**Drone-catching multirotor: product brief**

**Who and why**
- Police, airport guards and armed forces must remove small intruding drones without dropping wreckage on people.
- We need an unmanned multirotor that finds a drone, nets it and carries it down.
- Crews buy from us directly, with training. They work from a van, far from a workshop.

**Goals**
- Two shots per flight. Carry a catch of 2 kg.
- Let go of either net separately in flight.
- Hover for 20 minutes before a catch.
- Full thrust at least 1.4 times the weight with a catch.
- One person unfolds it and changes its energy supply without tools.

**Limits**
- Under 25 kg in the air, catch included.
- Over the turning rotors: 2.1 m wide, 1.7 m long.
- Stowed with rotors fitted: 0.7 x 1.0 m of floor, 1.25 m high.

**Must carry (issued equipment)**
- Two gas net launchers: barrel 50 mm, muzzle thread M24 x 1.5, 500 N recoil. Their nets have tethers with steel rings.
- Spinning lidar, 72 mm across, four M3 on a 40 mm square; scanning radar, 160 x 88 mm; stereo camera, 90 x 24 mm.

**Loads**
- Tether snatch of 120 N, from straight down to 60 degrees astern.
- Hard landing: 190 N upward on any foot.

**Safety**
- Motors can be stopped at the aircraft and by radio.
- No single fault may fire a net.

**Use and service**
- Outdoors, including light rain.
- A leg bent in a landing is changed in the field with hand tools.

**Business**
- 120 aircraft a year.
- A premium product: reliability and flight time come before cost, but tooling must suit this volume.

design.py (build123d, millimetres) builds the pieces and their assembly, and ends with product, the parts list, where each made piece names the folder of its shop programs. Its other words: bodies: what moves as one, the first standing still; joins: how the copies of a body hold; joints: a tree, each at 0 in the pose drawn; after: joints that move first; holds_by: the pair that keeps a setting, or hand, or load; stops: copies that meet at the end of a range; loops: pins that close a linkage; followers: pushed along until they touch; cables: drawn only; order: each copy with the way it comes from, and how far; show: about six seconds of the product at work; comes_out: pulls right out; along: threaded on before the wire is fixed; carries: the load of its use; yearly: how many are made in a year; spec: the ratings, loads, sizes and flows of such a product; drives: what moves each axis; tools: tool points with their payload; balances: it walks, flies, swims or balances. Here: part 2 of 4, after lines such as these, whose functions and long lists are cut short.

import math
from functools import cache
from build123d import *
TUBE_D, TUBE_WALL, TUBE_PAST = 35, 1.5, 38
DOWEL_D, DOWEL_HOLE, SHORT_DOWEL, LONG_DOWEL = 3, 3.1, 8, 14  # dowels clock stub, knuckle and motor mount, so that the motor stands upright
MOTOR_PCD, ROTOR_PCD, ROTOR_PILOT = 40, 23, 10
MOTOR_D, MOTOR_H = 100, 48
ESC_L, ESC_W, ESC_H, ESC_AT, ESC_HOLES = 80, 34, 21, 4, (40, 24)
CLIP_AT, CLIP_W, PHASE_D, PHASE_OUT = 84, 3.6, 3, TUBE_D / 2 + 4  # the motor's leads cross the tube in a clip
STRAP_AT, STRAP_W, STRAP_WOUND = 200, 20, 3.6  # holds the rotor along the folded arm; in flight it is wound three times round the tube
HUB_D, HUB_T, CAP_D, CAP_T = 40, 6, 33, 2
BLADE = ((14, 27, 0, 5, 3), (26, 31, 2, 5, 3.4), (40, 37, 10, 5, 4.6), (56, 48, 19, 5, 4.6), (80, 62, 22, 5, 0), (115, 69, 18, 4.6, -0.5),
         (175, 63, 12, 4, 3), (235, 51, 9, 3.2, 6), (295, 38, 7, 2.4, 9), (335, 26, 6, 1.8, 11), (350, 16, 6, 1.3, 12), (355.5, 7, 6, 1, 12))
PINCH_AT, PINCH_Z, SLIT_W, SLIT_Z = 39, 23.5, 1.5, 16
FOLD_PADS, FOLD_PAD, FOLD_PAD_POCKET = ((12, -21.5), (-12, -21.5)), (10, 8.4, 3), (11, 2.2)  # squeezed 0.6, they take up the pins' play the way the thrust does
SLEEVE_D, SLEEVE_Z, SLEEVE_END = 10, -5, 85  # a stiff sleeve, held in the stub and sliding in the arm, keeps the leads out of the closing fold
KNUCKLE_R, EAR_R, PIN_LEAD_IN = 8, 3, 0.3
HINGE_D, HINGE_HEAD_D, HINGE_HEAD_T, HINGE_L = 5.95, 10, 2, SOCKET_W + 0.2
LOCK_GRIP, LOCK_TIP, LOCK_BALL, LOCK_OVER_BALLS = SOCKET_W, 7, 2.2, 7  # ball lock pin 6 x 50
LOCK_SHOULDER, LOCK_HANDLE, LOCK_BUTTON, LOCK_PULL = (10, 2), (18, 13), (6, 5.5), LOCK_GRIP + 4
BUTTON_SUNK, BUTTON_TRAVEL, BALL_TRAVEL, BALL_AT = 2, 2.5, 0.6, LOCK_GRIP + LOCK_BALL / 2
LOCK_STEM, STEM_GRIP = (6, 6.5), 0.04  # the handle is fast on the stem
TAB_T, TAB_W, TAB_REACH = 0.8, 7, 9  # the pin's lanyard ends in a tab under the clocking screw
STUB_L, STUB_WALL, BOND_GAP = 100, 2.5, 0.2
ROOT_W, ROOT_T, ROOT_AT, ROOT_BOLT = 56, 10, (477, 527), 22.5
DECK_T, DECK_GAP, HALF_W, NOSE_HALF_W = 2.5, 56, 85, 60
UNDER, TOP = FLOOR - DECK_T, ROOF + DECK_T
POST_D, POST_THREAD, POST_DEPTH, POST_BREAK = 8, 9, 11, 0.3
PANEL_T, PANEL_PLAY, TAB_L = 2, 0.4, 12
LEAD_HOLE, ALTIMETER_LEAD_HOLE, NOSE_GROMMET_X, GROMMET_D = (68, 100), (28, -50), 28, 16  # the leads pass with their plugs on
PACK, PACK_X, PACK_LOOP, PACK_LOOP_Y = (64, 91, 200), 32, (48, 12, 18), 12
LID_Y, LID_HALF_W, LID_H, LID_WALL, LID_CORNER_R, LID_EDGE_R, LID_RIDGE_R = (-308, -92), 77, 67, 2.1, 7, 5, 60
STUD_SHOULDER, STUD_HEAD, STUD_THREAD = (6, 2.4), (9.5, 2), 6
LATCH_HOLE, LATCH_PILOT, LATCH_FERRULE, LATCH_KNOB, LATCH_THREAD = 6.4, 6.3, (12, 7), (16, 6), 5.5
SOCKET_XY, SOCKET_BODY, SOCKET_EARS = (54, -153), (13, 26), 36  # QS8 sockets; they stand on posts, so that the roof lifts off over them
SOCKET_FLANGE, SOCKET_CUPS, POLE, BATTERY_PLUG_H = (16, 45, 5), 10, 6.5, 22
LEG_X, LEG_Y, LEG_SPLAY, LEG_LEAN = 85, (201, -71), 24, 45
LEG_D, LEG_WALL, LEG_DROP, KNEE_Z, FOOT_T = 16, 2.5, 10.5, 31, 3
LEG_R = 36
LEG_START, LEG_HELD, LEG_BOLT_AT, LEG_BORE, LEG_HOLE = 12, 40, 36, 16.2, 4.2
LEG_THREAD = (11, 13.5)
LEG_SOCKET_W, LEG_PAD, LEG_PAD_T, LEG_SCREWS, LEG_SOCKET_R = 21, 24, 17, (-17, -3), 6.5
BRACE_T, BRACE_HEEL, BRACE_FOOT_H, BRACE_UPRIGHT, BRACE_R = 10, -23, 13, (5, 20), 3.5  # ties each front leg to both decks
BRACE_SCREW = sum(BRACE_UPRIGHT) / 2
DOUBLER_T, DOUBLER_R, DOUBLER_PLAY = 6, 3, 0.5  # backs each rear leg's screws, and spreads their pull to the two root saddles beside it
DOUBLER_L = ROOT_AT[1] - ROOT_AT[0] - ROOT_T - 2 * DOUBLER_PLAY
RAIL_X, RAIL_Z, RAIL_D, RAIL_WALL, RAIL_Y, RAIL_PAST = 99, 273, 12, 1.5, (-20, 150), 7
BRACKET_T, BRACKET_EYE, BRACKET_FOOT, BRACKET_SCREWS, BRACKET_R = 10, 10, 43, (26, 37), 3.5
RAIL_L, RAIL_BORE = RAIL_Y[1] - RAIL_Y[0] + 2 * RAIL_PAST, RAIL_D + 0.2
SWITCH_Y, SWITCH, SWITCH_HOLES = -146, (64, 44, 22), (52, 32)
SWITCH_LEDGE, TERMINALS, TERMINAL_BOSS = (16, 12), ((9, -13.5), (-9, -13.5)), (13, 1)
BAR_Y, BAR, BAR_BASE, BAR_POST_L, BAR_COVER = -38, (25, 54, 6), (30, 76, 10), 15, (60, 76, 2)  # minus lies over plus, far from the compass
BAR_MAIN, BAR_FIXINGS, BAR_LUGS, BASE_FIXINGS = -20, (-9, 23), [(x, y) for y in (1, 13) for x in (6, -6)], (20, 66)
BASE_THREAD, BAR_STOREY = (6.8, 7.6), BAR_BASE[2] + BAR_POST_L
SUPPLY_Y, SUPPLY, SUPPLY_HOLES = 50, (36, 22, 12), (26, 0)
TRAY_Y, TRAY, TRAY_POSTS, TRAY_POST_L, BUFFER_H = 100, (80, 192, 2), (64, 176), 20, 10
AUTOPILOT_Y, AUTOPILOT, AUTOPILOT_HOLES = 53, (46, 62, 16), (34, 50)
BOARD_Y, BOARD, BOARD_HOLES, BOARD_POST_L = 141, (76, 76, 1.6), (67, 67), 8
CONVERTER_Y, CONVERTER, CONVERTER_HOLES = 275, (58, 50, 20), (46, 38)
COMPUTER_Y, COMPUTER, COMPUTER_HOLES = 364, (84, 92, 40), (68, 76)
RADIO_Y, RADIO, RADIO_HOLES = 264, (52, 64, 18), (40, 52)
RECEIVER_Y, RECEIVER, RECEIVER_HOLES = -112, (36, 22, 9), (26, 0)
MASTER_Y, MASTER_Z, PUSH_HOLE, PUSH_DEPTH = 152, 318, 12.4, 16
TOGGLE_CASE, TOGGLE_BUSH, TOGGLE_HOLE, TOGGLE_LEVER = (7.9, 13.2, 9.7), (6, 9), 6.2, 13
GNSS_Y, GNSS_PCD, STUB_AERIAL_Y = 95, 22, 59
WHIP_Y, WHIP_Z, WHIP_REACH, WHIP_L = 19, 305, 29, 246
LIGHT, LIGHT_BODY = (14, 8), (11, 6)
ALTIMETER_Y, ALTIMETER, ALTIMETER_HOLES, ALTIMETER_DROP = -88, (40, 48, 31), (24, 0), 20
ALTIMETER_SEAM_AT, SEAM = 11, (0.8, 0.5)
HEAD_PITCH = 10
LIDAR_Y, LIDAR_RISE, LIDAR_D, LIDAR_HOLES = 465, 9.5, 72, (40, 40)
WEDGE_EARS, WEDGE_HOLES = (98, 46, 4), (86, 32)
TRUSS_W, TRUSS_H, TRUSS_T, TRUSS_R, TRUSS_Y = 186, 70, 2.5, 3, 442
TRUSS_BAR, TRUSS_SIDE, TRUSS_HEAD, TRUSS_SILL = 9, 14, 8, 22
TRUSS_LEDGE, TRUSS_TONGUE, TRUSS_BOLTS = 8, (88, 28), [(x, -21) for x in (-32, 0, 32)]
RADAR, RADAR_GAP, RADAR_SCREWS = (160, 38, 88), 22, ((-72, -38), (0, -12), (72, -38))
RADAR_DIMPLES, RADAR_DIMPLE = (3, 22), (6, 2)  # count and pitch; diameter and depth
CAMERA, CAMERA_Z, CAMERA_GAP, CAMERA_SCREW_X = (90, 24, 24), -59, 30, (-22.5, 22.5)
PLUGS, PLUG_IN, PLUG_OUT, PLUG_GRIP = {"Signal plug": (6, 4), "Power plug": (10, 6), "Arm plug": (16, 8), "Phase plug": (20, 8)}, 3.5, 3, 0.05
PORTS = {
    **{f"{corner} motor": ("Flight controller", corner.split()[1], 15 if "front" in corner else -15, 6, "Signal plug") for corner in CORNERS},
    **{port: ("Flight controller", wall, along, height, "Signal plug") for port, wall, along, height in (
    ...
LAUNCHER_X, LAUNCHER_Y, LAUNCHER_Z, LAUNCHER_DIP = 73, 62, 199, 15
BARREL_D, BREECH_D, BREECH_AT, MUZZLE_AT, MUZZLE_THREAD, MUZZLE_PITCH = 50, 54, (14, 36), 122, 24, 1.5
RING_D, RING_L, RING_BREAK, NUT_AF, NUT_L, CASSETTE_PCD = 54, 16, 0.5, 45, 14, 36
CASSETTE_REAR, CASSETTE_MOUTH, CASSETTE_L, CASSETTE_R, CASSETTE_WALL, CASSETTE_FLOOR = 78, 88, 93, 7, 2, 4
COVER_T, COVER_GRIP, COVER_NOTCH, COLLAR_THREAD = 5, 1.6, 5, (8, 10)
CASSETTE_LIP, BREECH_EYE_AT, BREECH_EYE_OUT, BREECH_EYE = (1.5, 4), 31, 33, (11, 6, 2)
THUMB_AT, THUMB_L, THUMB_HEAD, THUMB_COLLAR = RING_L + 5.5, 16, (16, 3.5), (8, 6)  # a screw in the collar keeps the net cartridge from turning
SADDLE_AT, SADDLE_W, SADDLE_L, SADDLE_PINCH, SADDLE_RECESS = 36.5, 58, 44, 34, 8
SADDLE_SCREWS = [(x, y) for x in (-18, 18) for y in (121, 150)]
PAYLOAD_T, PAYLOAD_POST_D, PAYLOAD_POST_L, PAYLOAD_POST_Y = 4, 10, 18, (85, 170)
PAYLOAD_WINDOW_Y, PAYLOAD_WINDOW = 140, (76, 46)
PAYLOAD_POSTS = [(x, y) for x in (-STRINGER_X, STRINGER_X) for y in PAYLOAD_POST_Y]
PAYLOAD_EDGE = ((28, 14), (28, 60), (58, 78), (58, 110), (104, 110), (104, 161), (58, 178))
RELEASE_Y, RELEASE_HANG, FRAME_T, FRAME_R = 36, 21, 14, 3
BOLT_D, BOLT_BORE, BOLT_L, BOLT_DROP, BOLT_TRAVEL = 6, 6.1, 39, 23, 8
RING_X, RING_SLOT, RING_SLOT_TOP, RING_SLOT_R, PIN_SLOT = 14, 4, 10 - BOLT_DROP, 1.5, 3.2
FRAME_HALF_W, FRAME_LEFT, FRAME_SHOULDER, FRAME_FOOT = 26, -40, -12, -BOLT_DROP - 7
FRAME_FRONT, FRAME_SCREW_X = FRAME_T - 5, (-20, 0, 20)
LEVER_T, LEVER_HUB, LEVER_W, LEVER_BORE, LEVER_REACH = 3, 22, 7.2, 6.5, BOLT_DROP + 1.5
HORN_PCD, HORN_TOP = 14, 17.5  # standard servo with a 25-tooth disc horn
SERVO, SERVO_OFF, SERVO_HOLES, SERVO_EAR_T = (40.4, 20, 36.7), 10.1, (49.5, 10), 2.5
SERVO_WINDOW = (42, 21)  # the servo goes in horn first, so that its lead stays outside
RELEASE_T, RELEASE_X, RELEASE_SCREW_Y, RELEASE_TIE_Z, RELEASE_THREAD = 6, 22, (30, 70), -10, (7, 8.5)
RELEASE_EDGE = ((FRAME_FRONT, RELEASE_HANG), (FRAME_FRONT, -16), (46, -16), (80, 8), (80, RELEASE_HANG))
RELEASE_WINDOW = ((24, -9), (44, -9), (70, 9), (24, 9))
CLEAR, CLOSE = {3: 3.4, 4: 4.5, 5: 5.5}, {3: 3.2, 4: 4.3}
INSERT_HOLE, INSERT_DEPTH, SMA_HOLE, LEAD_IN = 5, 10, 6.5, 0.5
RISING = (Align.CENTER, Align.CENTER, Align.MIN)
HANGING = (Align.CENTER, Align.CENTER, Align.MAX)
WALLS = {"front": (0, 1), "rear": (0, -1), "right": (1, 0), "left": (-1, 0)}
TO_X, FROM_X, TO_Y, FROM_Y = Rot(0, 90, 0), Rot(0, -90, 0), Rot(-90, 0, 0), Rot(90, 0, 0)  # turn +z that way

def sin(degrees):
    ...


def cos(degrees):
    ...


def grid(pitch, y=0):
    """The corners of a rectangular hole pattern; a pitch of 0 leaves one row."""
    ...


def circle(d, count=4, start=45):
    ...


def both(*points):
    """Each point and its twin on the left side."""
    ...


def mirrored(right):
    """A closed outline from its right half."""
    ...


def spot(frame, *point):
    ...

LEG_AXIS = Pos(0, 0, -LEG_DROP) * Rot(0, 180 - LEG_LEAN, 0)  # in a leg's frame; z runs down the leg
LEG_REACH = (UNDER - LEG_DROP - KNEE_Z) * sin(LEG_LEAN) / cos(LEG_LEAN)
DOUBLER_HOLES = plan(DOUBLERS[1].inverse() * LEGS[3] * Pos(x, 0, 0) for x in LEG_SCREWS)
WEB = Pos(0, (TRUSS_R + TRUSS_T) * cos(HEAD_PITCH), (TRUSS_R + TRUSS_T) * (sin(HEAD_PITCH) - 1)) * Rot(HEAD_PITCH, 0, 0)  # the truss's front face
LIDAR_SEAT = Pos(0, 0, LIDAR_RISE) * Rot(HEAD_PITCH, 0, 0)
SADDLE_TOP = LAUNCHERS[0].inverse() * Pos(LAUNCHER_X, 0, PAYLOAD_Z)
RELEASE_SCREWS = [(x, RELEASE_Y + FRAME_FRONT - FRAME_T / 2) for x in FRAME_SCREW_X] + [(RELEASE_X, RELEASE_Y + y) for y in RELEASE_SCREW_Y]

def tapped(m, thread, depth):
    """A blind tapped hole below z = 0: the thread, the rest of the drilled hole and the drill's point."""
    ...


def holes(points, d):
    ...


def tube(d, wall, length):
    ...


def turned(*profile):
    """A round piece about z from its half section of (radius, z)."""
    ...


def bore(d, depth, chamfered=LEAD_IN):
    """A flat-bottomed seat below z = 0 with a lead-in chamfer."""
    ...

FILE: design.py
# ---- Legs and rails
def leg_point(along, across=0):
    """A point in the leg's side view, from the place where its axis passes under the deck."""
    point = spot(LEG_AXIS, -across, 0, along)
    return point.X, point.Z


def leg_socket_face():
    half, mouth = LEG_SOCKET_W / 2, LEG_START + LEG_HELD
    heel = leg_point((LEG_PAD_T - LEG_DROP - half * sin(LEG_LEAN)) / cos(LEG_LEAN), -half)
    toe = leg_point((LEG_PAD - half * cos(LEG_LEAN)) / sin(LEG_LEAN), half)
    with BuildSketch() as side:
        Polygon((-LEG_PAD, 0), (-LEG_PAD, -LEG_PAD_T), heel, leg_point(mouth, -half), leg_point(mouth, half), toe, (LEG_PAD, 0), align=None)
        fillet([v for v in side.vertices() if -LEG_HELD / 2 - 5 < v.Y < -1], LEG_SOCKET_R)
        holes([leg_point(LEG_BOLT_AT)], CLEAR[4])
    return side.sketch


def make_leg_socket():
    mouth = LEG_START + LEG_HELD
    with BuildPart() as socket:
        with BuildSketch(Plane.XZ):
            add(leg_socket_face())
        extrude(amount=LEG_SOCKET_W / 2, both=True)
        with Locations(LEG_AXIS * Pos(0, 0, mouth)):
            add(bore(LEG_BORE, LEG_HELD), mode=Mode.SUBTRACT)
        with Locations(*[(x, 0, 0) for x in LEG_SCREWS]):
            add(tapped(5, *LEG_THREAD), mode=Mode.SUBTRACT)
    return socket.part


def make_leg_brace():
    inner, outer = BRACE_UPRIGHT
    with BuildPart() as brace:
        with BuildSketch(Plane.XZ) as side:
            Polygon((BRACE_HEEL, 0), (outer, 0), (outer, DECK_GAP), (inner, DECK_GAP), (inner, BRACE_FOOT_H), (BRACE_HEEL, BRACE_FOOT_H), align=None)
            fillet(side.vertices().sort_by_distance((inner, BRACE_FOOT_H, 0))[0], BRACE_R)
        extrude(amount=BRACE_T / 2, both=True)
        with Locations(*[(x, 0, 0) for x in LEG_SCREWS]):
            Hole(CLEAR[5] / 2)
        with Locations((BRACE_SCREW, 0, DECK_GAP)):
            add(tapped(5, *LEG_THREAD), mode=Mode.SUBTRACT)
    return brace.part


def leg_doubler_face():
    with BuildSketch() as face:
        RectangleRounded(DOUBLER_L, ROOT_W, DOUBLER_R)
    return face.sketch


def make_leg_doubler():
    with BuildPart() as doubler:
        extrude(leg_doubler_face(), amount=DOUBLER_T / 2, both=True)
        with Locations(*DOUBLER_HOLES):
            Hole(CLEAR[5] / 2)
    return doubler.part


def make_leg():
    with BuildPart() as leg:
        with BuildLine(Plane.XZ) as path:
            FilletPolyline(leg_point(LEG_START), (LEG_REACH, KNEE_Z - UNDER), (LEG_REACH, FOOT_T - UNDER), radius=LEG_R)
        with BuildSketch(Plane(LEG_AXIS * Pos(0, 0, LEG_START))):
            Circle(LEG_D / 2)
            Circle(LEG_D / 2 - LEG_WALL, mode=Mode.SUBTRACT)
        sweep(path=path.wire())
        with Locations(LEG_AXIS * Pos(0, 0, LEG_BOLT_AT) * TO_Y):
            Cylinder(LEG_HOLE / 2, 2 * LEG_D, mode=Mode.SUBTRACT)
    return leg.part


def make_side_rail():
    return tube(RAIL_D, RAIL_WALL, RAIL_L)


def make_rail_bracket():
    seat = UNDER - RAIL_Z
    with BuildPart() as bracket:
        with BuildSketch(Plane.XZ) as side:
            Circle(BRACKET_EYE)
            with Locations((0, -BRACKET_EYE)):
                Rectangle(BRACKET_FOOT, BRACKET_EYE + seat, align=(Align.MAX, Align.MIN))
            fillet([v for v in side.vertices() if abs(v.Y - seat) < 0.01 and -BRACKET_FOOT < v.X < 0], BRACKET_R)
            Circle(RAIL_BORE / 2, mode=Mode.SUBTRACT)
        extrude(amount=BRACKET_T / 2, both=True)
        chamfer([e for e in bracket.edges().filter_by(GeomType.CIRCLE) if e.is_closed], PIN_LEAD_IN)
        with Locations(*[(-x, 0, 0) for x in BRACKET_SCREWS]):
            Hole(3 / 2)
        Cylinder(4 / 2, BRACKET_EYE, align=HANGING, mode=Mode.SUBTRACT)
    return bracket.part


# ---- Power and avionics
def make_bus_bar():
    with BuildPart() as bar:
        with BuildSketch():
            Rectangle(*BAR[:2])
            holes([(0, BAR_MAIN)], 5)
            holes(BAR_LUGS, 4)
            holes([(0, y) for y in BAR_FIXINGS], CLEAR[3])
        extrude(amount=BAR[2])
    return bar.part


def make_bus_base():
    with BuildPart() as base:
        with BuildSketch():
            Rectangle(*BAR_BASE[:2])
            holes(grid(BASE_FIXINGS), CLEAR[3])
        extrude(amount=BAR_BASE[2])
        with Locations(*[(0, y, BAR_BASE[2]) for y in BAR_FIXINGS]):  # blind, so that the live screws stay off the deck
            add(tapped(3, *BASE_THREAD), mode=Mode.SUBTRACT)
    return base.part


def make_bus_cover():
    with BuildPart() as cover:
        with BuildSketch():
            RectangleRounded(*BAR_COVER[:2], 4)
            holes(grid(BASE_FIXINGS), CLEAR[3])
        extrude(amount=BAR_COVER[2])
    return cover.part


def make_avionics_tray():
    with BuildPart() as tray:
        with BuildSketch():
            RectangleRounded(*TRAY[:2], 8)
            holes(grid(TRAY_POSTS) + grid(AUTOPILOT_HOLES, AUTOPILOT_Y - TRAY_Y) + grid(BOARD_HOLES, BOARD_Y - TRAY_Y), CLEAR[3])
            with Locations((0, BOARD_Y - TRAY_Y)):
                RectangleRounded(48, 56, 8, mode=Mode.SUBTRACT)
        extrude(amount=TRAY[2])
    return tray.part


BOARD_R, BOARD_HOLE_D, BOARD_PLUG_IN = 3, 3.2, 5
# The board's sockets: the edge that each looks out of, and its place along that edge
BOARD_PLUGS = {"J1": ("front", 19), "J2": ("front", 0), "J3": ("front", -19), "J4": ("rear", 6), "J5": ("right", 8),
               "J6": ("left", -16), "J7": ("right", -16), "J8": ("rear", -19)}


def make_payload_board():
    with BuildPart() as board:
        with BuildSketch():
            RectangleRounded(*BOARD[:2], BOARD_R)
            holes(grid(BOARD_HOLES), BOARD_HOLE_D)
        extrude(amount=BOARD[2])
    return board.part


# ---- Sensor head
def truss_web():
    """The web seen from the front, hanging from the end of the bend at y = 0: a frame with an inverted V."""
    inner, sill = TRUSS_W / 2 - TRUSS_SIDE, TRUSS_SILL - TRUSS_H
    with BuildSketch() as windows:
        with Locations((0, sill)):
            Rectangle(2 * inner, -sill - TRUSS_HEAD, align=(Align.CENTER, Align.MIN))
        for foot in (RADAR_SCREWS[0], RADAR_SCREWS[2]):
            apex = RADAR_SCREWS[1]
            with Locations(((foot[0] + apex[0]) / 2, (foot[1] + apex[1]) / 2)):
                SlotCenterToCenter(math.dist(foot, apex) + 2 * TRUSS_BAR, TRUSS_BAR, math.degrees(math.atan2(foot[1] - apex[1], foot[0] - apex[0])), mode=Mode.SUBTRACT)
        with Locations(*RADAR_SCREWS):
            Rectangle(2 * TRUSS_SIDE, TRUSS_SIDE + 1, mode=Mode.SUBTRACT)
        with Locations(*[(x, sill) for x, _ in RADAR_SCREWS[::2]]):
            Rectangle(2 * TRUSS_SIDE, TRUSS_SIDE, mode=Mode.SUBTRACT)
    with BuildSketch() as web:
        Rectangle(TRUSS_W, TRUSS_H, align=(Align.CENTER, Align.MAX))
        fillet(web.vertices().group_by(Axis.Y)[0], 5)
        add(windows.sketch, mode=Mode.SUBTRACT)
        holes(RADAR_SCREWS, CLEAR[4])
        holes([(x, CAMERA_Z) for x in CAMERA_SCREW_X], CLEAR[3])
    return web.sketch


def truss_flange():
    """The flange seen from above, reaching back from the start of the bend at y = 0."""
    with BuildSketch() as flange:
        Rectangle(TRUSS_W, TRUSS_LEDGE, align=(Align.CENTER, Align.MAX))
        Rectangle(*TRUSS_TONGUE, align=(Align.CENTER, Align.MAX))
        fillet([v for v in flange.vertices() if v.Y < -1], 3)
        holes(TRUSS_BOLTS, CLEAR[3])
    return flange.sketch


def make_sensor_truss():
    with BuildPart() as truss:
        extrude(truss_flange(), amount=TRUSS_T, dir=(0, 0, -1))
        with BuildSketch(Plane.XZ):
            Rectangle(TRUSS_W, TRUSS_T, align=(Align.CENTER, Align.MAX))
        revolve(axis=Axis((0, 0, -TRUSS_T - TRUSS_R), (-1, 0, 0)), revolution_arc=90 - HEAD_PITCH)
        with BuildSketch(Plane(WEB * FROM_Y)):
            add(truss_web())
        extrude(amount=TRUSS_T)
    return truss.part


LIDAR_GRIP = 3


def make_lidar_wedge():
    with BuildPart() as wedge:
        Cylinder(LIDAR_D / 2, 2 * LIDAR_RISE, align=RISING)
        with BuildSketch():
            RectangleRounded(*WEDGE_EARS[:2], 6)
            holes(grid(WEDGE_HOLES), CLEAR[3])
        extrude(amount=WEDGE_EARS[2])
        split(bisect_by=Plane(LIDAR_SEAT), keep=Keep.BOTTOM)
        with Locations(*[LIDAR_SEAT * Pos(x, y, -LIDAR_GRIP) for x, y in grid(LIDAR_HOLES)]):
            Hole(CLEAR[3] / 2)
            Cylinder(6.5 / 2, 2 * LIDAR_RISE, align=HANGING, mode=Mode.SUBTRACT)
    return wedge.part


# ---- Launcher module
def make_payload_plate():
    with BuildPart() as plate:
        with BuildSketch() as face:
            Polygon(*mirrored(PAYLOAD_EDGE), align=None)
            fillet(face.vertices(), 5)
            holes(PAYLOAD_POSTS, CLEAR[4])
            holes([(side * LAUNCHER_X + x, y) for side in (1, -1) for x, y in SADDLE_SCREWS], CLEAR[4])
            holes(RELEASE_SCREWS, CLEAR[3])
            with Locations((0, PAYLOAD_WINDOW_Y)):
                RectangleRounded(*PAYLOAD_WINDOW, 8, mode=Mode.SUBTRACT)
        extrude(amount=PAYLOAD_T)
    return plate.part


def make_payload_post():
    with BuildPart() as piece:
        Cylinder(PAYLOAD_POST_D / 2, PAYLOAD_POST_L, align=RISING)
        chamfer(piece.edges().filter_by(GeomType.CIRCLE), POST_BREAK)
        Hole(4 / 2)
    return piece.part


def make_launcher_saddle():
    """The pinch bolt only sets the barrel's roll: the collar bears on the sleeve's end, which takes the recoil."""
    with BuildPart() as saddle:
        with BuildSketch(Plane.XY.offset(SADDLE_AT)):
            Circle(SADDLE_W / 2)
            Rectangle(SADDLE_W, 2 * SADDLE_L, align=(Align.CENTER, Align.MIN))
        extrude(amount=SADDLE_L)
        with Locations((0, 0, SADDLE_AT)):
            Cylinder(RING_D / 2, MUZZLE_AT - SADDLE_AT, align=RISING)
        with BuildSketch():
            Circle(BARREL_D / 2)
            Rectangle(SLIT_W, 2 * SADDLE_L, align=(Align.CENTER, Align.MIN))
        extrude(amount=MUZZLE_AT, mode=Mode.SUBTRACT)
        split(bisect_by=Plane(SADDLE_TOP), keep=Keep.BOTTOM)
        with Locations(*[SADDLE_TOP * Pos(x, y, 0) for x, y in SADDLE_SCREWS]):
            Cylinder(INSERT_HOLE / 2, INSERT_DEPTH, align=HANGING, mode=Mode.SUBTRACT)
        pinch = Plane.YZ.shift_origin((0, SADDLE_PINCH, SADDLE_AT + SADDLE_L / 2))
        with Locations(pinch):
            Hole(CLEAR[4] / 2)
        with BuildSketch(pinch.offset(SADDLE_W / 2)):
            Circle(4)
        with BuildSketch(pinch.offset(SADDLE_RECESS - SADDLE_W / 2)):  # holds the nut from turning
            RegularPolygon(7.3 / 2, 6, major_radius=False)
        extrude(amount=-SADDLE_RECESS, mode=Mode.SUBTRACT)
    return saddle.part


def make_cassette_collar():
    with BuildPart() as collar:
        Cylinder(RING_D / 2, RING_L, align=RISING)
        chamfer(collar.edges().filter_by(GeomType.CIRCLE).sort_by(Axis.Z)[0], RING_BREAK)
        with BuildSketch(Plane.XY.offset(RING_L)):
            RegularPolygon(NUT_AF / 2, 6, major_radius=False)
        extrude(amount=NUT_L)
        Hole(MUZZLE_THREAD / 2)
        with Locations(*[(x, y, RING_L + NUT_L) for x, y in circle(CASSETTE_PCD)]):
            add(tapped(3, *COLLAR_THREAD), mode=Mode.SUBTRACT)
        with Locations(Pos(0, 0, THUMB_AT) * TO_Y):
            Cylinder(4 / 2, NUT_AF, align=RISING, mode=Mode.SUBTRACT)
    return collar.part


def cassette_size(z):
    return CASSETTE_REAR + (CASSETTE_MOUTH - CASSETTE_REAR) * z / CASSETTE_L


def make_net_cassette():
    with BuildPart() as cassette:
        for z in (0, CASSETTE_L):
            with BuildSketch(Plane.XY.offset(z)):
                RectangleRounded(cassette_size(z), cassette_size(z), CASSETTE_R)
        loft()
        chamfer(cassette.faces().sort_by(Axis.Z)[0].edges(), 2)
        proud, length = CASSETTE_LIP
        for z, out in ((CASSETTE_L - length - 2 * proud, -proud), (CASSETTE_L - length, proud), (CASSETTE_L, proud)):
            with BuildSketch(Plane.XY.offset(z)):
                RectangleRounded(CASSETTE_MOUTH + 2 * out, CASSETTE_MOUTH + 2 * out, CASSETTE_R + out)
        loft(ruled=True)
        for z in (CASSETTE_FLOOR, CASSETTE_L):
            with BuildSketch(Plane.XY.offset(z)):
                RectangleRounded(cassette_size(z) - 2 * CASSETTE_WALL, cassette_size(z) - 2 * CASSETTE_WALL, CASSETTE_R - CASSETTE_WALL)
        loft(mode=Mode.SUBTRACT)
        Hole((MUZZLE_THREAD + 1) / 2)
        with Locations(*circle(CASSETTE_PCD)):
            Hole(CLEAR[3] / 2)
    return cassette.part


def make_cassette_cover():  # pushed out by the net
    size = CASSETTE_MOUTH - 2 * CASSETTE_WALL + COVER_GRIP
    with BuildPart() as cover:
        with BuildSketch():
            RectangleRounded(size, size, CASSETTE_R - CASSETTE_WALL)
            with Locations((0, -size / 2)):
                SlotOverall(3 * COVER_NOTCH, COVER_NOTCH, rotation=90, mode=Mode.SUBTRACT)
        extrude(amount=COVER_T)
    return cover.part


def servo_ears():
    return [(x + SERVO_OFF, y) for x, y in grid(SERVO_HOLES)]


def release_face():
    with BuildSketch() as face:
        Polygon(*RELEASE_EDGE, align=None)
        fillet(face.vertices(), 3)
        with BuildSketch(mode=Mode.SUBTRACT) as window:
            Polygon(*RELEASE_WINDOW, align=None)
            fillet(window.vertices(), 2.5)
    return face.sketch


def make_release_bracket():
    """A gusset that stays the release frame against a pull from ahead or astern."""
    with BuildPart() as bracket:
        extrude(release_face(), amount=RELEASE_T, dir=(0, 0, 1))
        with Locations(*[Pos(y, RELEASE_HANG, RELEASE_T / 2) * TO_Y for y in RELEASE_SCREW_Y], Pos(FRAME_FRONT, RELEASE_TIE_Z, RELEASE_T / 2) * FROM_X):
            add(tapped(3, *RELEASE_THREAD), mode=Mode.SUBTRACT)
    return bracket.part


def frame_outline():
    with BuildSketch() as outline:
        Polygon((FRAME_HALF_W, RELEASE_HANG), (FRAME_LEFT, RELEASE_HANG), (FRAME_LEFT, FRAME_SHOULDER), (-FRAME_HALF_W, FRAME_FOOT), (FRAME_HALF_W, FRAME_FOOT), align=None)
        fillet(outline.vertices(), FRAME_R)
    return outline.sketch


def make_release_frame():
    with BuildPart() as frame:
        with BuildSketch(Plane.XZ.offset(-FRAME_FRONT)):
            add(frame_outline())
            with Locations((-SERVO_OFF, 0)):
                RectangleRounded(*SERVO_WINDOW, FRAME_R, mode=Mode.SUBTRACT)
            with Locations(*both((RING_X, RING_SLOT_TOP))):
                RectangleRounded(RING_SLOT, BOLT_DROP, RING_SLOT_R, align=(Align.CENTER, Align.MAX), mode=Mode.SUBTRACT)
            holes([(-x, y) for x, y in servo_ears()], 3)
            holes([(RELEASE_X, RELEASE_TIE_Z)], CLEAR[3])
        extrude(amount=FRAME_T)
        with Locations(Pos(FRAME_HALF_W, 0, -BOLT_DROP) * TO_X):
            add(bore(BOLT_BORE, FRAME_HALF_W - FRAME_LEFT), mode=Mode.SUBTRACT)
        with BuildSketch(Plane.XZ):  # guides the drive pin, and stops it at both ends
            with Locations((0, -BOLT_DROP)):
                SlotOverall(2 * BOLT_TRAVEL + DOWEL_D, PIN_SLOT)
        extrude(amount=FRAME_T, mode=Mode.SUBTRACT)
        with Locations(*[(x, FRAME_FRONT - FRAME_T / 2, RELEASE_HANG) for x in FRAME_SCREW_X]):
            add(tapped(3, *RELEASE_THREAD), mode=Mode.SUBTRACT)
    return frame.part


def make_tether_bolt():
    with BuildPart() as bolt:
        Cylinder(BOLT_D / 2, BOLT_L)
        chamfer(bolt.edges().filter_by(GeomType.CIRCLE), LEAD_IN)
        with Locations(TO_Y):
            Hole(DOWEL_D / 2)
    return bolt.part


def make_release_lever():
    with BuildPart() as lever:
        with BuildSketch():
            Circle(LEVER_HUB / 2)
            with Locations((0, LEVER_REACH / 2)):
                SlotCenterToCenter(LEVER_REACH, LEVER_W, rotation=90)
            with Locations((0, LEVER_REACH - 1)):
                SlotCenterToCenter(2, PIN_SLOT, rotation=90, mode=Mode.SUBTRACT)
            holes(circle(HORN_PCD), CLEAR[3])
            holes([(0, 0)], LEVER_BORE)  # reaches the horn's screw
        extrude(amount=LEVER_T)
    return lever.part


# ---- Bought: the outrunner motor, 36 slots and 42 magnets on two 6902 bearings
BEARING_Z, BEARING = (6, 29), (15, 28, 7)
STACK_Z, STACK_H, STATOR_R, SLOTS, POLES, AIR_GAP = 19, 14, (31, 34, 42, 43.6), 36, 42, 0.4


def spoked_windows(inner, outer):
    with BuildSketch() as windows:
        Circle(outer)
        Circle(inner, mode=Mode.SUBTRACT)
        with PolarLocations(0, 3):
            Rectangle(2 * outer, 7, mode=Mode.SUBTRACT)
    return windows.sketch


def make_motor_base():
    seat, top = BEARING[1] / 2, BEARING_Z[1] + BEARING[2]
    with BuildPart() as base:
        add(turned((seat, 0), (24, 0), (24, 7), (MOTOR_D / 2 - 1, 7), (MOTOR_D / 2, 8), (MOTOR_D / 2, 11), (18, 11), (18, 24), (29, 24), (29, STACK_Z - 2),
                   (STATOR_R[0] + 1.5, STACK_Z - 2), (STATOR_R[0] + 1.5, STACK_Z), (STATOR_R[0], STACK_Z), (STATOR_R[0], STACK_Z + STACK_H), (29, STACK_Z + STACK_H),
                   (29, 27), (18, 27), (18, top), (seat, top), (seat, BEARING_Z[1]), (seat - 1.5, BEARING_Z[1]), (seat - 1.5, BEARING_Z[0] + BEARING[2]),
                   (seat, BEARING_Z[0] + BEARING[2])))
        extrude(spoked_windows(27, 45), amount=12, mode=Mode.SUBTRACT)
        with Locations(*circle(MOTOR_PCD)):
            Cylinder(4 / 2, 9, align=RISING, mode=Mode.SUBTRACT)
    return base.part


def make_motor_stator():
    with BuildPart() as stator:
        with BuildSketch(Plane.XY.offset(STACK_Z)):
            Circle(STATOR_R[1])
            with PolarLocations(0, SLOTS):
                Polygon((STATOR_R[0], -1.3), (STATOR_R[2], -1.3), (STATOR_R[2], -3), (STATOR_R[3] - 0.1, -3), (STATOR_R[3] - 0.1, 3), (STATOR_R[2], 3),
                        (STATOR_R[2], 1.3), (STATOR_R[0], 1.3), align=None)
            Circle(STATOR_R[0], mode=Mode.SUBTRACT)
        extrude(amount=STACK_H)
    return stator.part


def make_motor_winding():
    with BuildPart() as coil:
        with BuildSketch(Plane.YZ.offset(STATOR_R[1] + 0.6)):
            with Locations((0, STACK_Z + STACK_H / 2)):
                Rectangle(5.6, STACK_H + 5)
                Rectangle(2.6, STACK_H, mode=Mode.SUBTRACT)
        extrude(amount=STATOR_R[2] - STATOR_R[1] - 1)
    with BuildPart() as winding:
        add(turned((36, STACK_Z - 4), (39, STACK_Z - 4), (39, STACK_Z - 2.5), (36, STACK_Z - 2.5)))
        with PolarLocations(0, SLOTS):
            add(coil.part)
    return winding.part


def make_motor_magnets():
    with BuildPart() as magnets:
        with BuildSketch(Plane.XY.offset(STACK_Z - 1)):
            Circle(MOTOR_D / 2 - 1.5)
            Circle(MOTOR_D / 2 - 3.5, mode=Mode.SUBTRACT)
            with PolarLocations(STATOR_R[3] + AIR_GAP, POLES):
                Rectangle(3, 5.2, align=(Align.MIN, Align.CENTER))
        extrude(amount=STACK_H + 2)
    return magnets.part


def make_motor_bell():
    r, hub = MOTOR_D / 2, BEARING_Z[1] + BEARING[2] + 1.5
    with BuildPart() as bell:
        add(turned((BEARING[0] / 2, hub), (16, hub), (18, MOTOR_H - 3), (r - 3.5, MOTOR_H - 3), (r - 3.5, STACK_Z + STACK_H + 1),
                   (r - 1.5, STACK_Z + STACK_H + 1), (r - 1.5, 12), (r, 12), (r, MOTOR_H - 5), (r - 0.6, MOTOR_H - 4.5), (r, MOTOR_H - 4),
                   (r, MOTOR_H - 1), (r - 1, MOTOR_H), (BEARING[0] / 2, MOTOR_H)))
        with BuildSketch(Plane.XY.offset(MOTOR_H)):
            add(spoked_windows(27, 42))
        extrude(amount=-4, mode=Mode.SUBTRACT)
        with Locations(*circle(ROTOR_PCD)):
            Hole(3 / 2)
    return bell.part


def make_motor_shaft():
    r, top = BEARING[0] / 2, BEARING_Z[1] + BEARING[2]
    return turned((3, BEARING_Z[0]), (r, BEARING_Z[0]), (r, top), (r + 1.8, top), (r + 1.8, top + 1.5), (r, top + 1.5), (r, MOTOR_H), (ROTOR_PILOT / 2 - 0.02, MOTOR_H),
                  (ROTOR_PILOT / 2 - 0.02, MOTOR_H + HUB_T - 1), (ROTOR_PILOT / 2 - 0.5, MOTOR_H + HUB_T - 0.5), (3, MOTOR_H + HUB_T - 0.5))


def make_motor_keeper():
    """The washer and screw that preload the bearings and carry the thrust."""
    return turned((0, 1), (4, 1), (5.2, 4), (9.4, 4), (9.4, BEARING_Z[0]), (3, BEARING_Z[0]), (3, 16), (0, 16))


def make_motor_inner_ring():
    return tube(19.2, (19.2 - BEARING[0]) / 2, BEARING[2])


def make_motor_outer_ring():
    return turned((9.65, 0.3), (12, 0.3), (12, 0), (BEARING[1] / 2, 0), (BEARING[1] / 2, BEARING[2]), (12, BEARING[2]), (12, BEARING[2] - 0.3), (9.65, BEARING[2] - 0.3))


# ---- Bought: rotors and speed controllers
def rotor(hand):
    """A two-blade rotor on z = 0; hand 1 turns anticlockwise seen from above."""
    with BuildPart() as blade:
        for radius, chord, pitch, thickness, height in BLADE:
            with BuildSketch(Plane(Pos(radius, 0, height) * Rot(hand * pitch, 0, 0) * Location(Plane.YZ))):
                nose, tail, crest = (hand * chord / 2, 0), (-hand * chord / 2, 0), hand * chord / 6
                with BuildLine():
                    Spline(nose, (crest, 0.6 * thickness), (-1.5 * crest, 0.4 * thickness), (tail[0], 0.3), tangents=((0, 1), (-hand, -0.15)))
                    Line((tail[0], 0.3), tail)
                    Spline(nose, (crest, -0.4 * thickness), (-1.5 * crest, -0.2 * thickness), tail, tangents=((0, -1), (-hand, 0.05)))
                make_face()
        loft()
    with BuildPart() as piece:
        Cylinder(HUB_D / 2, HUB_T, align=RISING)
        with PolarLocations(0, 2):
            add(blade.part)
        with Locations((0, 0, HUB_T)):
            Cylinder(HUB_D / 2 - 1, HUB_T, align=RISING, mode=Mode.SUBTRACT)
        Cylinder(ROTOR_PILOT / 2, 3 * HUB_T, mode=Mode.SUBTRACT)
        with Locations(*circle(ROTOR_PCD)):
            Cylinder(3.2 / 2, 3 * HUB_T, mode=Mode.SUBTRACT)
    return piece.part


def make_anticlockwise_rotor():
    return rotor(1)


def make_clockwise_rotor():
    return rotor(-1)


UNIT_THREAD, ALTIMETER_THREAD = 7, 9


def port_frame(name):
    """On its unit's wall, with z outward and y up."""
    unit, wall, along, height, _ = PORTS[name]
    size = {"Flight controller": AUTOPILOT, "Computer": COMPUTER, "Converter": CONVERTER, "Power switch": SWITCH, "Radio": RADIO, "Receiver": RECEIVER,
            "Altimeter": ALTIMETER, "Autopilot supply": SUPPLY, "Speed controller": (ESC_L, ESC_W)}[unit]
    dx, dy = WALLS[wall]
    return Location(Plane((dx * size[0] / 2 or along, dy * size[1] / 2 or along, height), x_dir=(-dy, dx, 0), z_dir=(dx, dy, 0)))


@cache
def keyed_plug(name, less=0):
    """Two cut corners let it in one way only."""
    with BuildPart() as plug:
        with BuildSketch() as face:
            Rectangle(*[size - less for size in PLUGS[name]])
            chamfer(face.vertices().group_by(Axis.Y)[-1], PLUGS[name][1] / 4)
        extrude(amount=-PLUG_IN)
        Box(*PLUGS[name], PLUG_OUT, align=RISING)
    return plug.part


def make_signal_plug():
    return keyed_plug("Signal plug")


def make_power_plug():
    return keyed_plug("Power plug")


def make_arm_plug():
    return keyed_plug("Arm plug")


def make_phase_plug():
    return keyed_plug("Phase plug")


def with_sockets(name, body):
    with BuildPart() as unit:
        add(body)
        for port, (owner, *_, plug) in PORTS.items():
            if owner == name:
                with Locations(port_frame(port)):
                    add(keyed_plug(plug, PLUG_GRIP), mode=Mode.SUBTRACT)
    return unit.part


def case(size, pattern, depth=UNIT_THREAD):
    """The case of a bought unit, standing on z = 0, with M3 holes in its base."""
    with BuildPart() as unit:
        with BuildSketch():
            RectangleRounded(*size[:2], 3)
        extrude(amount=size[2])
        chamfer(unit.faces().sort_by(Axis.Z)[-1].edges(), 1)
        with Locations(*grid(pattern)):
            Cylinder(3 / 2, depth, align=RISING, mode=Mode.SUBTRACT)
    return unit.part


def finned(size, pattern, pitch, depth):
    with BuildPart() as unit:
        add(case(size, pattern))
        with Locations((0, 0, size[2])):
            with GridLocations(pitch, 0, int(size[0] / pitch + 0.2) - 1, 1):
                Box(pitch / 2, 2 * size[1], depth, align=HANGING, mode=Mode.SUBTRACT)
    return unit.part


def make_speed_controller():
    with BuildPart() as unit:
        add(with_sockets("Speed controller", finned((ESC_L, ESC_W, ESC_H), ESC_HOLES, 8, 4)))
        with Locations(*[Pos(side * ESC_L / 2, 0, ESC_H) * Rot(0, 45, 0) for side in (-1, 1)]):
            Box(8, 2 * ESC_W, 8, mode=Mode.SUBTRACT)
    return unit.part


# ---- Bought: power and avionics
def make_battery():
    with BuildPart() as pack:
        Box(*PACK, align=RISING)
        fillet(pack.edges(), 4)
        with BuildSketch(Plane.XZ.shift_origin((0, 0, PACK[2])).offset(-PACK_LOOP_Y)):  # the loop that it is lifted by
            RectangleRounded(PACK_LOOP[0], 2 * PACK_LOOP[2], 8)
            RectangleRounded(PACK_LOOP[0] - 3, 2 * PACK_LOOP[2] - 3, 6.5, mode=Mode.SUBTRACT)
        extrude(amount=PACK_LOOP[1] / 2, both=True)
    return pack.part


def make_battery_socket():
    """QS8 panel socket; its flange lies on z = 0."""
    with BuildPart() as socket:
        with BuildSketch():
            SlotOverall(SOCKET_FLANGE[1], SOCKET_FLANGE[0], rotation=90)
            holes([(0, side * SOCKET_EARS / 2) for side in (-1, 1)], CLEAR[3])
        extrude(amount=SOCKET_FLANGE[2])
        with BuildSketch():
            RectangleRounded(*SOCKET_BODY, 1.5)
        extrude(amount=-SOCKET_CUPS)
        with Locations((0, 0, SOCKET_FLANGE[2])):
            Box(SOCKET_BODY[0] - 3, SOCKET_BODY[1] - 3, 10, align=HANGING, mode=Mode.SUBTRACT)
    return socket.part


def make_battery_plug():
    with BuildPart() as plug:
        with BuildSketch():
            RectangleRounded(*SOCKET_BODY, 1.5)
        extrude(amount=BATTERY_PLUG_H)
        Box(SOCKET_BODY[0] - 3, SOCKET_BODY[1] - 3, 10, align=HANGING)
    return plug.part


def make_power_switch():
    """The packs' leads are screwed to two insulated terminals on its rear ledge."""
    with BuildPart() as unit:
        add(with_sockets("Power switch", finned(SWITCH, SWITCH_HOLES, 6, 5)))
        with Locations((0, -SWITCH[1] / 2, SWITCH_LEDGE[1])):
            Box(2 * SWITCH[0], 2 * SWITCH_LEDGE[0], SWITCH[2], align=RISING, mode=Mode.SUBTRACT)
        with Locations(*[(x, y, SWITCH_LEDGE[1] + TERMINAL_BOSS[1]) for x, y in TERMINALS]):
            Cylinder(TERMINAL_BOSS[0] / 2, TERMINAL_BOSS[1], align=HANGING)
            Cylinder(5 / 2, UNIT_THREAD, align=HANGING, mode=Mode.SUBTRACT)
    return unit.part


def make_autopilot_supply():
    return with_sockets("Autopilot supply", case(SUPPLY, SUPPLY_HOLES))


def make_converter():
    return with_sockets("Converter", finned(CONVERTER, CONVERTER_HOLES, 5, 7))


def make_radio():
    return with_sockets("Radio", finned(RADIO, RADIO_HOLES, 5, 5))


def make_receiver():
    return with_sockets("Receiver", case(RECEIVER, RECEIVER_HOLES))


def make_flight_controller():
    with BuildPart() as unit:
        add(with_sockets("Flight controller", case(AUTOPILOT, AUTOPILOT_HOLES)))
        with Locations((0, 0, AUTOPILOT[2])):
            with GridLocations(AUTOPILOT[0] - 12, 11, 2, 4):  # spare sockets
                Box(4, 8, 3, align=HANGING, mode=Mode.SUBTRACT)
    return unit.part


def make_computer():
    with BuildPart() as unit:
        add(with_sockets("Computer", finned(COMPUTER, COMPUTER_HOLES, 6, 5)))
        with BuildSketch(Plane.XY.offset(COMPUTER[2])):  # its fan
            RectangleRounded(50, 50, 4)
            add(spoked_windows(10, 23), mode=Mode.SUBTRACT)
        extrude(amount=10)
    return unit.part


LUGS = {4: (9.5, 6.7, 22), 5: (11, 8, 24)}  # ring, sleeve, length from the stud


def lug(m):
    """A crimp ring terminal on z = 0; the wire leaves along +x."""
    ring, sleeve, length = LUGS[m]
    with BuildPart() as piece:
        with BuildSketch():
            Circle(ring / 2)
            Rectangle(10, sleeve - 2, align=(Align.MIN, Align.CENTER))
            Circle(m / 2 + 0.15, mode=Mode.SUBTRACT)
        extrude(amount=1)
        with BuildSketch(Plane.YZ.offset(8.5)):
            with Locations((0, sleeve / 2 - 0.5)):
                Circle(sleeve / 2)
        extrude(amount=length - 8.5)
    return piece.part


def make_arm_lug():
    return lug(4)


def make_main_lug():
    return lug(5)


def standoff(length):
    with BuildPart() as piece:
        with BuildSketch():
            RegularPolygon(5.5 / 2, 6, major_radius=False, rotation=30)
            Circle(3 / 2, mode=Mode.SUBTRACT)
        extrude(amount=length)
    return piece.part


def make_tray_post():
    return standoff(TRAY_POST_L)

def make_board_post():
    return standoff(BOARD_POST_L)


def make_bus_post():
    return standoff(BAR_POST_L)


def make_bus_spacer():
    return tube(6, 1.4, BAR_POST_L)


def make_tray_buffer():
    return turned((0, -6), (1.5, -6), (1.5, 0), (5, 0), (5, 1), (4.5, BUFFER_H / 2), (5, BUFFER_H - 1), (5, BUFFER_H), (1.5, BUFFER_H),
                  (1.5, BUFFER_H - 5), (0, BUFFER_H - 5))


def grommet(hole, panel_t):
    r = hole / 2
    return turned((r - 2, 2), (r - 2, -panel_t - 2), (r - 0.5, -panel_t - 2), (r + 0.9, -panel_t - 0.4), (r + 0.9, -panel_t), (r, -panel_t),
                  (r, 0), (r + 2, 0), (r + 1, 2))


def make_deck_grommet():
    return grommet(GROMMET_D, DECK_T)


def make_nose_grommet():
    return grommet(GROMMET_D, PANEL_T)


def barbs(r, grip, *heights):
    """Saw teeth on a shank that is pushed upward into a tube of that inner radius."""
    return [point for z in heights for point in ((r - 0.2, z), (r + grip, z), (r + grip, z + 0.5), (r - 0.2, z + 2))]


BUSH_FLANGE = 1.2


def make_stub_bush():
    """Shuts a stub tube and grips the sleeve of its leads; its flange lies under z = 0."""
    r, hub, rim = TUBE_D / 2 - STUB_WALL, SLEEVE_D / 2, TUBE_D / 2 - 0.5
    return turned((hub, -BUSH_FLANGE), (rim, -BUSH_FLANGE), (rim, 0), (r - 0.2, 0), *barbs(r, 0.4, 3, 6), (r - 1.6, 8), (r - 1.6, 2), (hub + 1.5, 2), (hub + 1.5, 8), (hub, 8))


def make_lock_pin():
    """Ball lock pin; the shoulder seats on z = 0, and the balls stand out behind the far ear until the button is pressed."""
    with BuildPart() as pin:
        Cylinder(HINGE_D / 2, LOCK_GRIP + LOCK_TIP, align=HANGING)
        chamfer(pin.edges().filter_by(GeomType.CIRCLE).sort_by(Axis.Z)[0], 0.9)
        Cylinder(LOCK_SHOULDER[0] / 2, LOCK_SHOULDER[1], align=RISING)
        Cylinder(LOCK_STEM[0] / 2, LOCK_SHOULDER[1] + LOCK_STEM[1], align=RISING)
        with Locations(Pos(0, 0, -BALL_AT) * TO_X):
            Hole(LOCK_BALL / 2 + 0.03)
    return pin.part


def make_lock_ball():
    with BuildPart() as ball:
        Sphere(LOCK_BALL / 2)
    return ball.part


def make_lock_handle():
    with BuildPart() as handle:
        Cylinder(LOCK_HANDLE[0] / 2, LOCK_HANDLE[1], align=RISING)
        fillet(handle.edges().filter_by(GeomType.CIRCLE), 1.5)
        Cylinder((LOCK_STEM[0] - STEM_GRIP) / 2, LOCK_STEM[1], align=RISING, mode=Mode.SUBTRACT)
        with Locations((0, 0, LOCK_HANDLE[1])):
            Cylinder(LOCK_BUTTON[0] / 2 + 0.15, BUTTON_SUNK + BUTTON_TRAVEL, align=HANGING, mode=Mode.SUBTRACT)
    return handle.part


def make_lock_button():
    with BuildPart() as button:
        Cylinder(LOCK_BUTTON[0] / 2, LOCK_BUTTON[1], align=RISING)
        fillet(button.edges().sort_by(Axis.Z)[-1], 0.6)
    return button.part


def make_lanyard_tab():
    with BuildPart() as tab:
        with BuildSketch():
            with Locations((TAB_REACH / 2, 0)):
                SlotCenterToCenter(TAB_REACH, TAB_W)
            Circle(CLOSE[3] / 2, mode=Mode.SUBTRACT)
        extrude(amount=TAB_T)
    return tab.part


def make_fold_pad():
    foot, crown, height = FOLD_PAD
    return turned((0, -height), (crown / 2, -height), (foot / 2, 0), (0, 0))


def dowel(length):
    """ISO 2338, standing on z = 0."""
    with BuildPart() as pin:
        Cylinder(DOWEL_D / 2, length, align=RISING)
        chamfer(pin.edges().filter_by(GeomType.CIRCLE), DOWEL_D / 10)
    return pin.part


def make_short_dowel():
    return dowel(SHORT_DOWEL)


def make_long_dowel():
    return dowel(LONG_DOWEL)


def knurled(d, height):
    with BuildPart() as knob:
        Cylinder(d / 2, height, align=RISING)
        chamfer(knob.edges().filter_by(GeomType.CIRCLE), 0.4)
        with PolarLocations(d / 2, 24):
            Box(0.8, 0.8, height, rotation=(0, 0, 45), align=RISING, mode=Mode.SUBTRACT)
    return knob.part


def make_lid_screw():
    """Captive panel screw; its ferrule is bonded to the lid, whose top is z = 0."""
    tip, (d, height) = -LID_WALL - LATCH_THREAD, LATCH_FERRULE
    with BuildPart() as screw:
        add(turned((0, tip), (1.5, tip), (2, tip + 0.5), (2, -LID_WALL), (LATCH_PILOT / 2, -LID_WALL), (LATCH_PILOT / 2, 0), (d / 2, 0), (d / 2, height), (0, height)))
        with Locations((0, 0, height)):
            add(knurled(*LATCH_KNOB))
    return screw.part


def make_lid_stud():
    (shoulder, length), (head, height) = STUD_SHOULDER, STUD_HEAD
    with BuildPart() as stud:
        add(turned((0, -STUD_THREAD), (1.5, -STUD_THREAD), (1.5, 0), (shoulder / 2, 0), (shoulder / 2, length), (head / 2 - LEAD_IN, length), (head / 2, length + LEAD_IN),
                   (head / 2, length + height), (0, length + height)))
        with BuildSketch(Plane.XY.offset(length + height)):
            RegularPolygon(3 / 2, 6, major_radius=False)
        extrude(amount=-height, mode=Mode.SUBTRACT)
    return stud.part


def make_cartridge_screw():
    with BuildPart() as screw:
        add(turned((0, -THUMB_L), (1.6, -THUMB_L), (2, 0.4 - THUMB_L), (2, 0), (THUMB_COLLAR[0] / 2, 0), (THUMB_COLLAR[0] / 2, THUMB_COLLAR[1]), (0, THUMB_COLLAR[1])))
        with Locations((0, 0, THUMB_COLLAR[1])):
            add(knurled(*THUMB_HEAD))
    return screw.part


def make_lead_clip():
    with BuildPart() as clip:
        with BuildSketch(Plane.YZ):
            Circle(TUBE_D / 2 + 1)
        extrude(amount=CLIP_W / 2, both=True)
        with BuildSketch():
            with Locations((0, PHASE_OUT - 1)):
                RectangleRounded(4.3 * PHASE_D, 2.5 * PHASE_D, 1.5)
            with Locations((0, PHASE_OUT)):
                SlotOverall(3.2 * PHASE_D, PHASE_D, mode=Mode.SUBTRACT)
        extrude(amount=CLIP_W / 2, both=True)
        with Locations(TO_X):
            Cylinder(TUBE_D / 2, 4 * CLIP_W, mode=Mode.SUBTRACT)
    return clip.part


def make_rotor_strap():
    return tube(TUBE_D + 2 * STRAP_WOUND, STRAP_WOUND, STRAP_W)


def make_push_switch():
    return turned((0, -PUSH_DEPTH), (5, -PUSH_DEPTH), (5, -10), (6, -10), (6, 0), (7.5, 0), (7, 2), (4.5, 2), (4.5, 4), (0, 4))


def make_arming_switch():
    """Its case lies behind z = 0; the lever must be pulled out before it moves."""
    (d, length), tip = TOGGLE_BUSH, TOGGLE_BUSH[1] + TOGGLE_LEVER
    with BuildPart() as switch:
        Box(*TOGGLE_CASE, align=HANGING)
        add(turned((0, 0), (d / 2, 0), (d / 2, length), (1.5, length), (1.5, length + 3), (2.4, length + 5), (2.4, tip - 1), (1.6, tip), (0, tip)))
    return switch.part


def thin_nut(thread, flats, thickness):
    with BuildPart() as nut:
        with BuildSketch():
            RegularPolygon(flats / 2, 6, major_radius=False)
            Circle(thread / 2, mode=Mode.SUBTRACT)
        extrude(amount=thickness)
    return nut.part


def make_switch_nut():
    return thin_nut(12, 14, 2.5)


def make_toggle_nut():
    return thin_nut(TOGGLE_BUSH[0], 8, 2)


# ---- Bought: antennas and sensors
SMA_D = 6.35  # SMA bulkhead, 1/4-36


def make_aerial_nut():
    return thin_nut(SMA_D, 8, 2)


def make_gnss_antenna():
    with BuildPart() as antenna:
        add(turned((0, 0), (16, 0), (16, 17), (14.5, 19), (11, 19), (11, 60), (9.5, 62), (0, 62)))
        with Locations(*circle(GNSS_PCD, 3, 90)):
            Cylinder(3 / 2, UNIT_THREAD + 1, align=RISING, mode=Mode.SUBTRACT)
    return antenna.part


def make_stub_antenna():
    return turned((0, -5), (SMA_D / 2, -5), (SMA_D / 2, 0), (5, 0), (5, 8), (7, 10), (7, 34), (6, 35), (0, 35))


def make_whip_base():
    with BuildPart() as base:
        add(turned((0, -7), (SMA_D / 2, -7), (SMA_D / 2, 0), (6, 0), (6, 14), (4.5, 16), (4.5, WHIP_REACH), (0, WHIP_REACH)))
        with Locations((0, 0, WHIP_REACH)):
            Sphere(7)
    return base.part


def make_whip():
    with BuildPart() as whip:
        add(turned((0, 5), (5.5, 5), (6.8, 12), (6.2, WHIP_L - 3), (4.5, WHIP_L), (0, WHIP_L)))
        Sphere(7, mode=Mode.SUBTRACT)
    return whip.part


def make_status_light():
    with BuildPart() as light:
        with BuildSketch():
            RectangleRounded(*LIGHT, 1)
        extrude(amount=1)
        Box(*LIGHT_BODY, 6, align=HANGING)
    return light.part


def make_altimeter():
    with BuildPart() as unit:
        add(with_sockets("Altimeter", case(ALTIMETER, ALTIMETER_HOLES, ALTIMETER_THREAD)))
        with Locations((0, -11, ALTIMETER[2]), (0, 11, ALTIMETER[2])):  # its two lenses
            Cylinder(9, 3, align=HANGING, mode=Mode.SUBTRACT)
        with Locations(*both((ALTIMETER[0] / 2, -ALTIMETER_SEAM_AT))):
            Box(2 * SEAM[1], SEAM[0], ALTIMETER[2], align=RISING, mode=Mode.SUBTRACT)
    return unit.part


LIDAR_FOOT, LIDAR_WINDOW, LIDAR_CAP = 12, 28, 8


def make_lidar_body():
    r, neck = LIDAR_D / 2, LIDAR_FOOT + LIDAR_WINDOW
    with BuildPart() as body:
        add(turned((0, 0), (r, 0), (r, LIDAR_FOOT), (r - 6, LIDAR_FOOT), (r - 6, neck), (r - 1, neck), (r - 1, neck + LIDAR_CAP - 2),
                   (r - 3, neck + LIDAR_CAP), (0, neck + LIDAR_CAP)))
        with Locations((0, 0, 2)):
            with PolarLocations(r, 30, start_angle=6):
                Box(6, 3.5, LIDAR_FOOT - 2, align=RISING, mode=Mode.SUBTRACT)
        with Locations(Pos(r - 4, 0, LIDAR_FOOT / 2) * TO_X):
            Cylinder(5, 16, align=RISING)
        with Locations(*grid(LIDAR_HOLES)):
            Cylinder(3 / 2, UNIT_THREAD, align=RISING, mode=Mode.SUBTRACT)
    return body.part


def make_lidar_window():
    return tube(LIDAR_D - 4, 4, LIDAR_WINDOW)


RADAR_FINS, RADOME_T, RADAR_PLUG = 10, 12, (-NOSE_GROMMET_X, 16, 32)


def make_radar_case():
    """Its bosses stand on y = 0 and it looks along +y."""
    with BuildPart() as radar:
        with BuildSketch(Plane.XZ.offset(-RADAR_GAP)):
            RectangleRounded(RADAR[0], RADAR[2], 5)
        extrude(amount=RADOME_T - RADAR[1])
        with Locations((0, RADAR_GAP, RADAR[2] / 4 - 2)):
            with GridLocations(7, 0, 21, 1):
                Box(4, 2 * RADAR_FINS, RADAR[2] / 2 + 36, mode=Mode.SUBTRACT)
        with BuildSketch(Plane.XZ):
            with Locations(*RADAR_SCREWS):
                Circle(5)
        extrude(amount=-RADAR_GAP - RADAR_FINS)
        with Locations(Pos(RADAR_PLUG) * TO_Y):
            Cylinder(7, RADAR_GAP + RADAR_FINS - RADAR_PLUG[1], align=RISING)
        with Locations(*[Pos(x, 0, z) * TO_Y for x, z in RADAR_SCREWS]):
            Cylinder(4 / 2, 10, align=RISING, mode=Mode.SUBTRACT)
        with Locations(*[Pos(side * RADAR[0] / 2, RADAR_GAP + RADAR[1] / 2, 0) * TO_X for side in (1, -1)]):
            with GridLocations(RADAR_DIMPLES[1], 0, RADAR_DIMPLES[0], 1):
                Cylinder(RADAR_DIMPLE[0] / 2, 2 * RADAR_DIMPLE[1], mode=Mode.SUBTRACT)
    return radar.part


def make_radome():
    with BuildPart() as radome:
        with BuildSketch(Plane.XZ.offset(RADOME_T - RADAR[1] - RADAR_GAP)):
            RectangleRounded(RADAR[0], RADAR[2], 5)
        extrude(amount=-RADOME_T)
        fillet(radome.faces().sort_by(Axis.Y)[-1].edges(), 3)
    return radome.part


def make_camera():
    with BuildPart() as camera:
        with BuildSketch():
            RectangleRounded(CAMERA[0], CAMERA[2], 10)
        extrude(amount=CAMERA[1])
        with Locations(*[(x, 0, CAMERA[1]) for x in (-30, -10, 10, 30)]):
            Cylinder(5.5, 1.5, align=HANGING, mode=Mode.SUBTRACT)
        with Locations(*[(x, 0, 0) for x in CAMERA_SCREW_X]):
            Cylinder(3 / 2, 9, align=RISING, mode=Mode.SUBTRACT)
    return camera.part


def make_camera_spacer():
    return tube(6, 1.4, CAMERA_GAP)


def make_altimeter_spacer():
    return tube(6, 1.4, ALTIMETER_DROP)


# ---- Bought: launcher, net, servo and small parts
MUZZLE_L, GLAND_H = 12, 35


def make_launcher_barrel():
    r = BARREL_D / 2
    return turned((0, BREECH_AT[1]), (r, BREECH_AT[1]), (r, MUZZLE_AT), (MUZZLE_THREAD / 2, MUZZLE_AT), (MUZZLE_THREAD / 2, MUZZLE_AT + MUZZLE_L),
                  (7, MUZZLE_AT + MUZZLE_L), (7, MUZZLE_AT), (0, MUZZLE_AT))


def make_launcher_breech():
    r = BREECH_D / 2
    with BuildPart() as breech:
        add(turned((0, BREECH_AT[0]), (r - 4, BREECH_AT[0]), (r, BREECH_AT[0] + 4), (r, BREECH_AT[1]), (0, BREECH_AT[1])))
        with Locations(Pos(0, 0, sum(BREECH_AT) / 2) * TO_Y):  # the gland of the valve's lead
            Cylinder(4, GLAND_H, align=RISING)
        with BuildSketch(Plane.XY.offset(BREECH_EYE_AT)):
            with Locations((0, -r)):
                SlotCenterToCenter(2 * (BREECH_EYE_OUT - r), BREECH_EYE[0], rotation=90)
            holes([(0, -BREECH_EYE_OUT)], BREECH_EYE[1])
        extrude(amount=BREECH_EYE[2])
    return breech.part
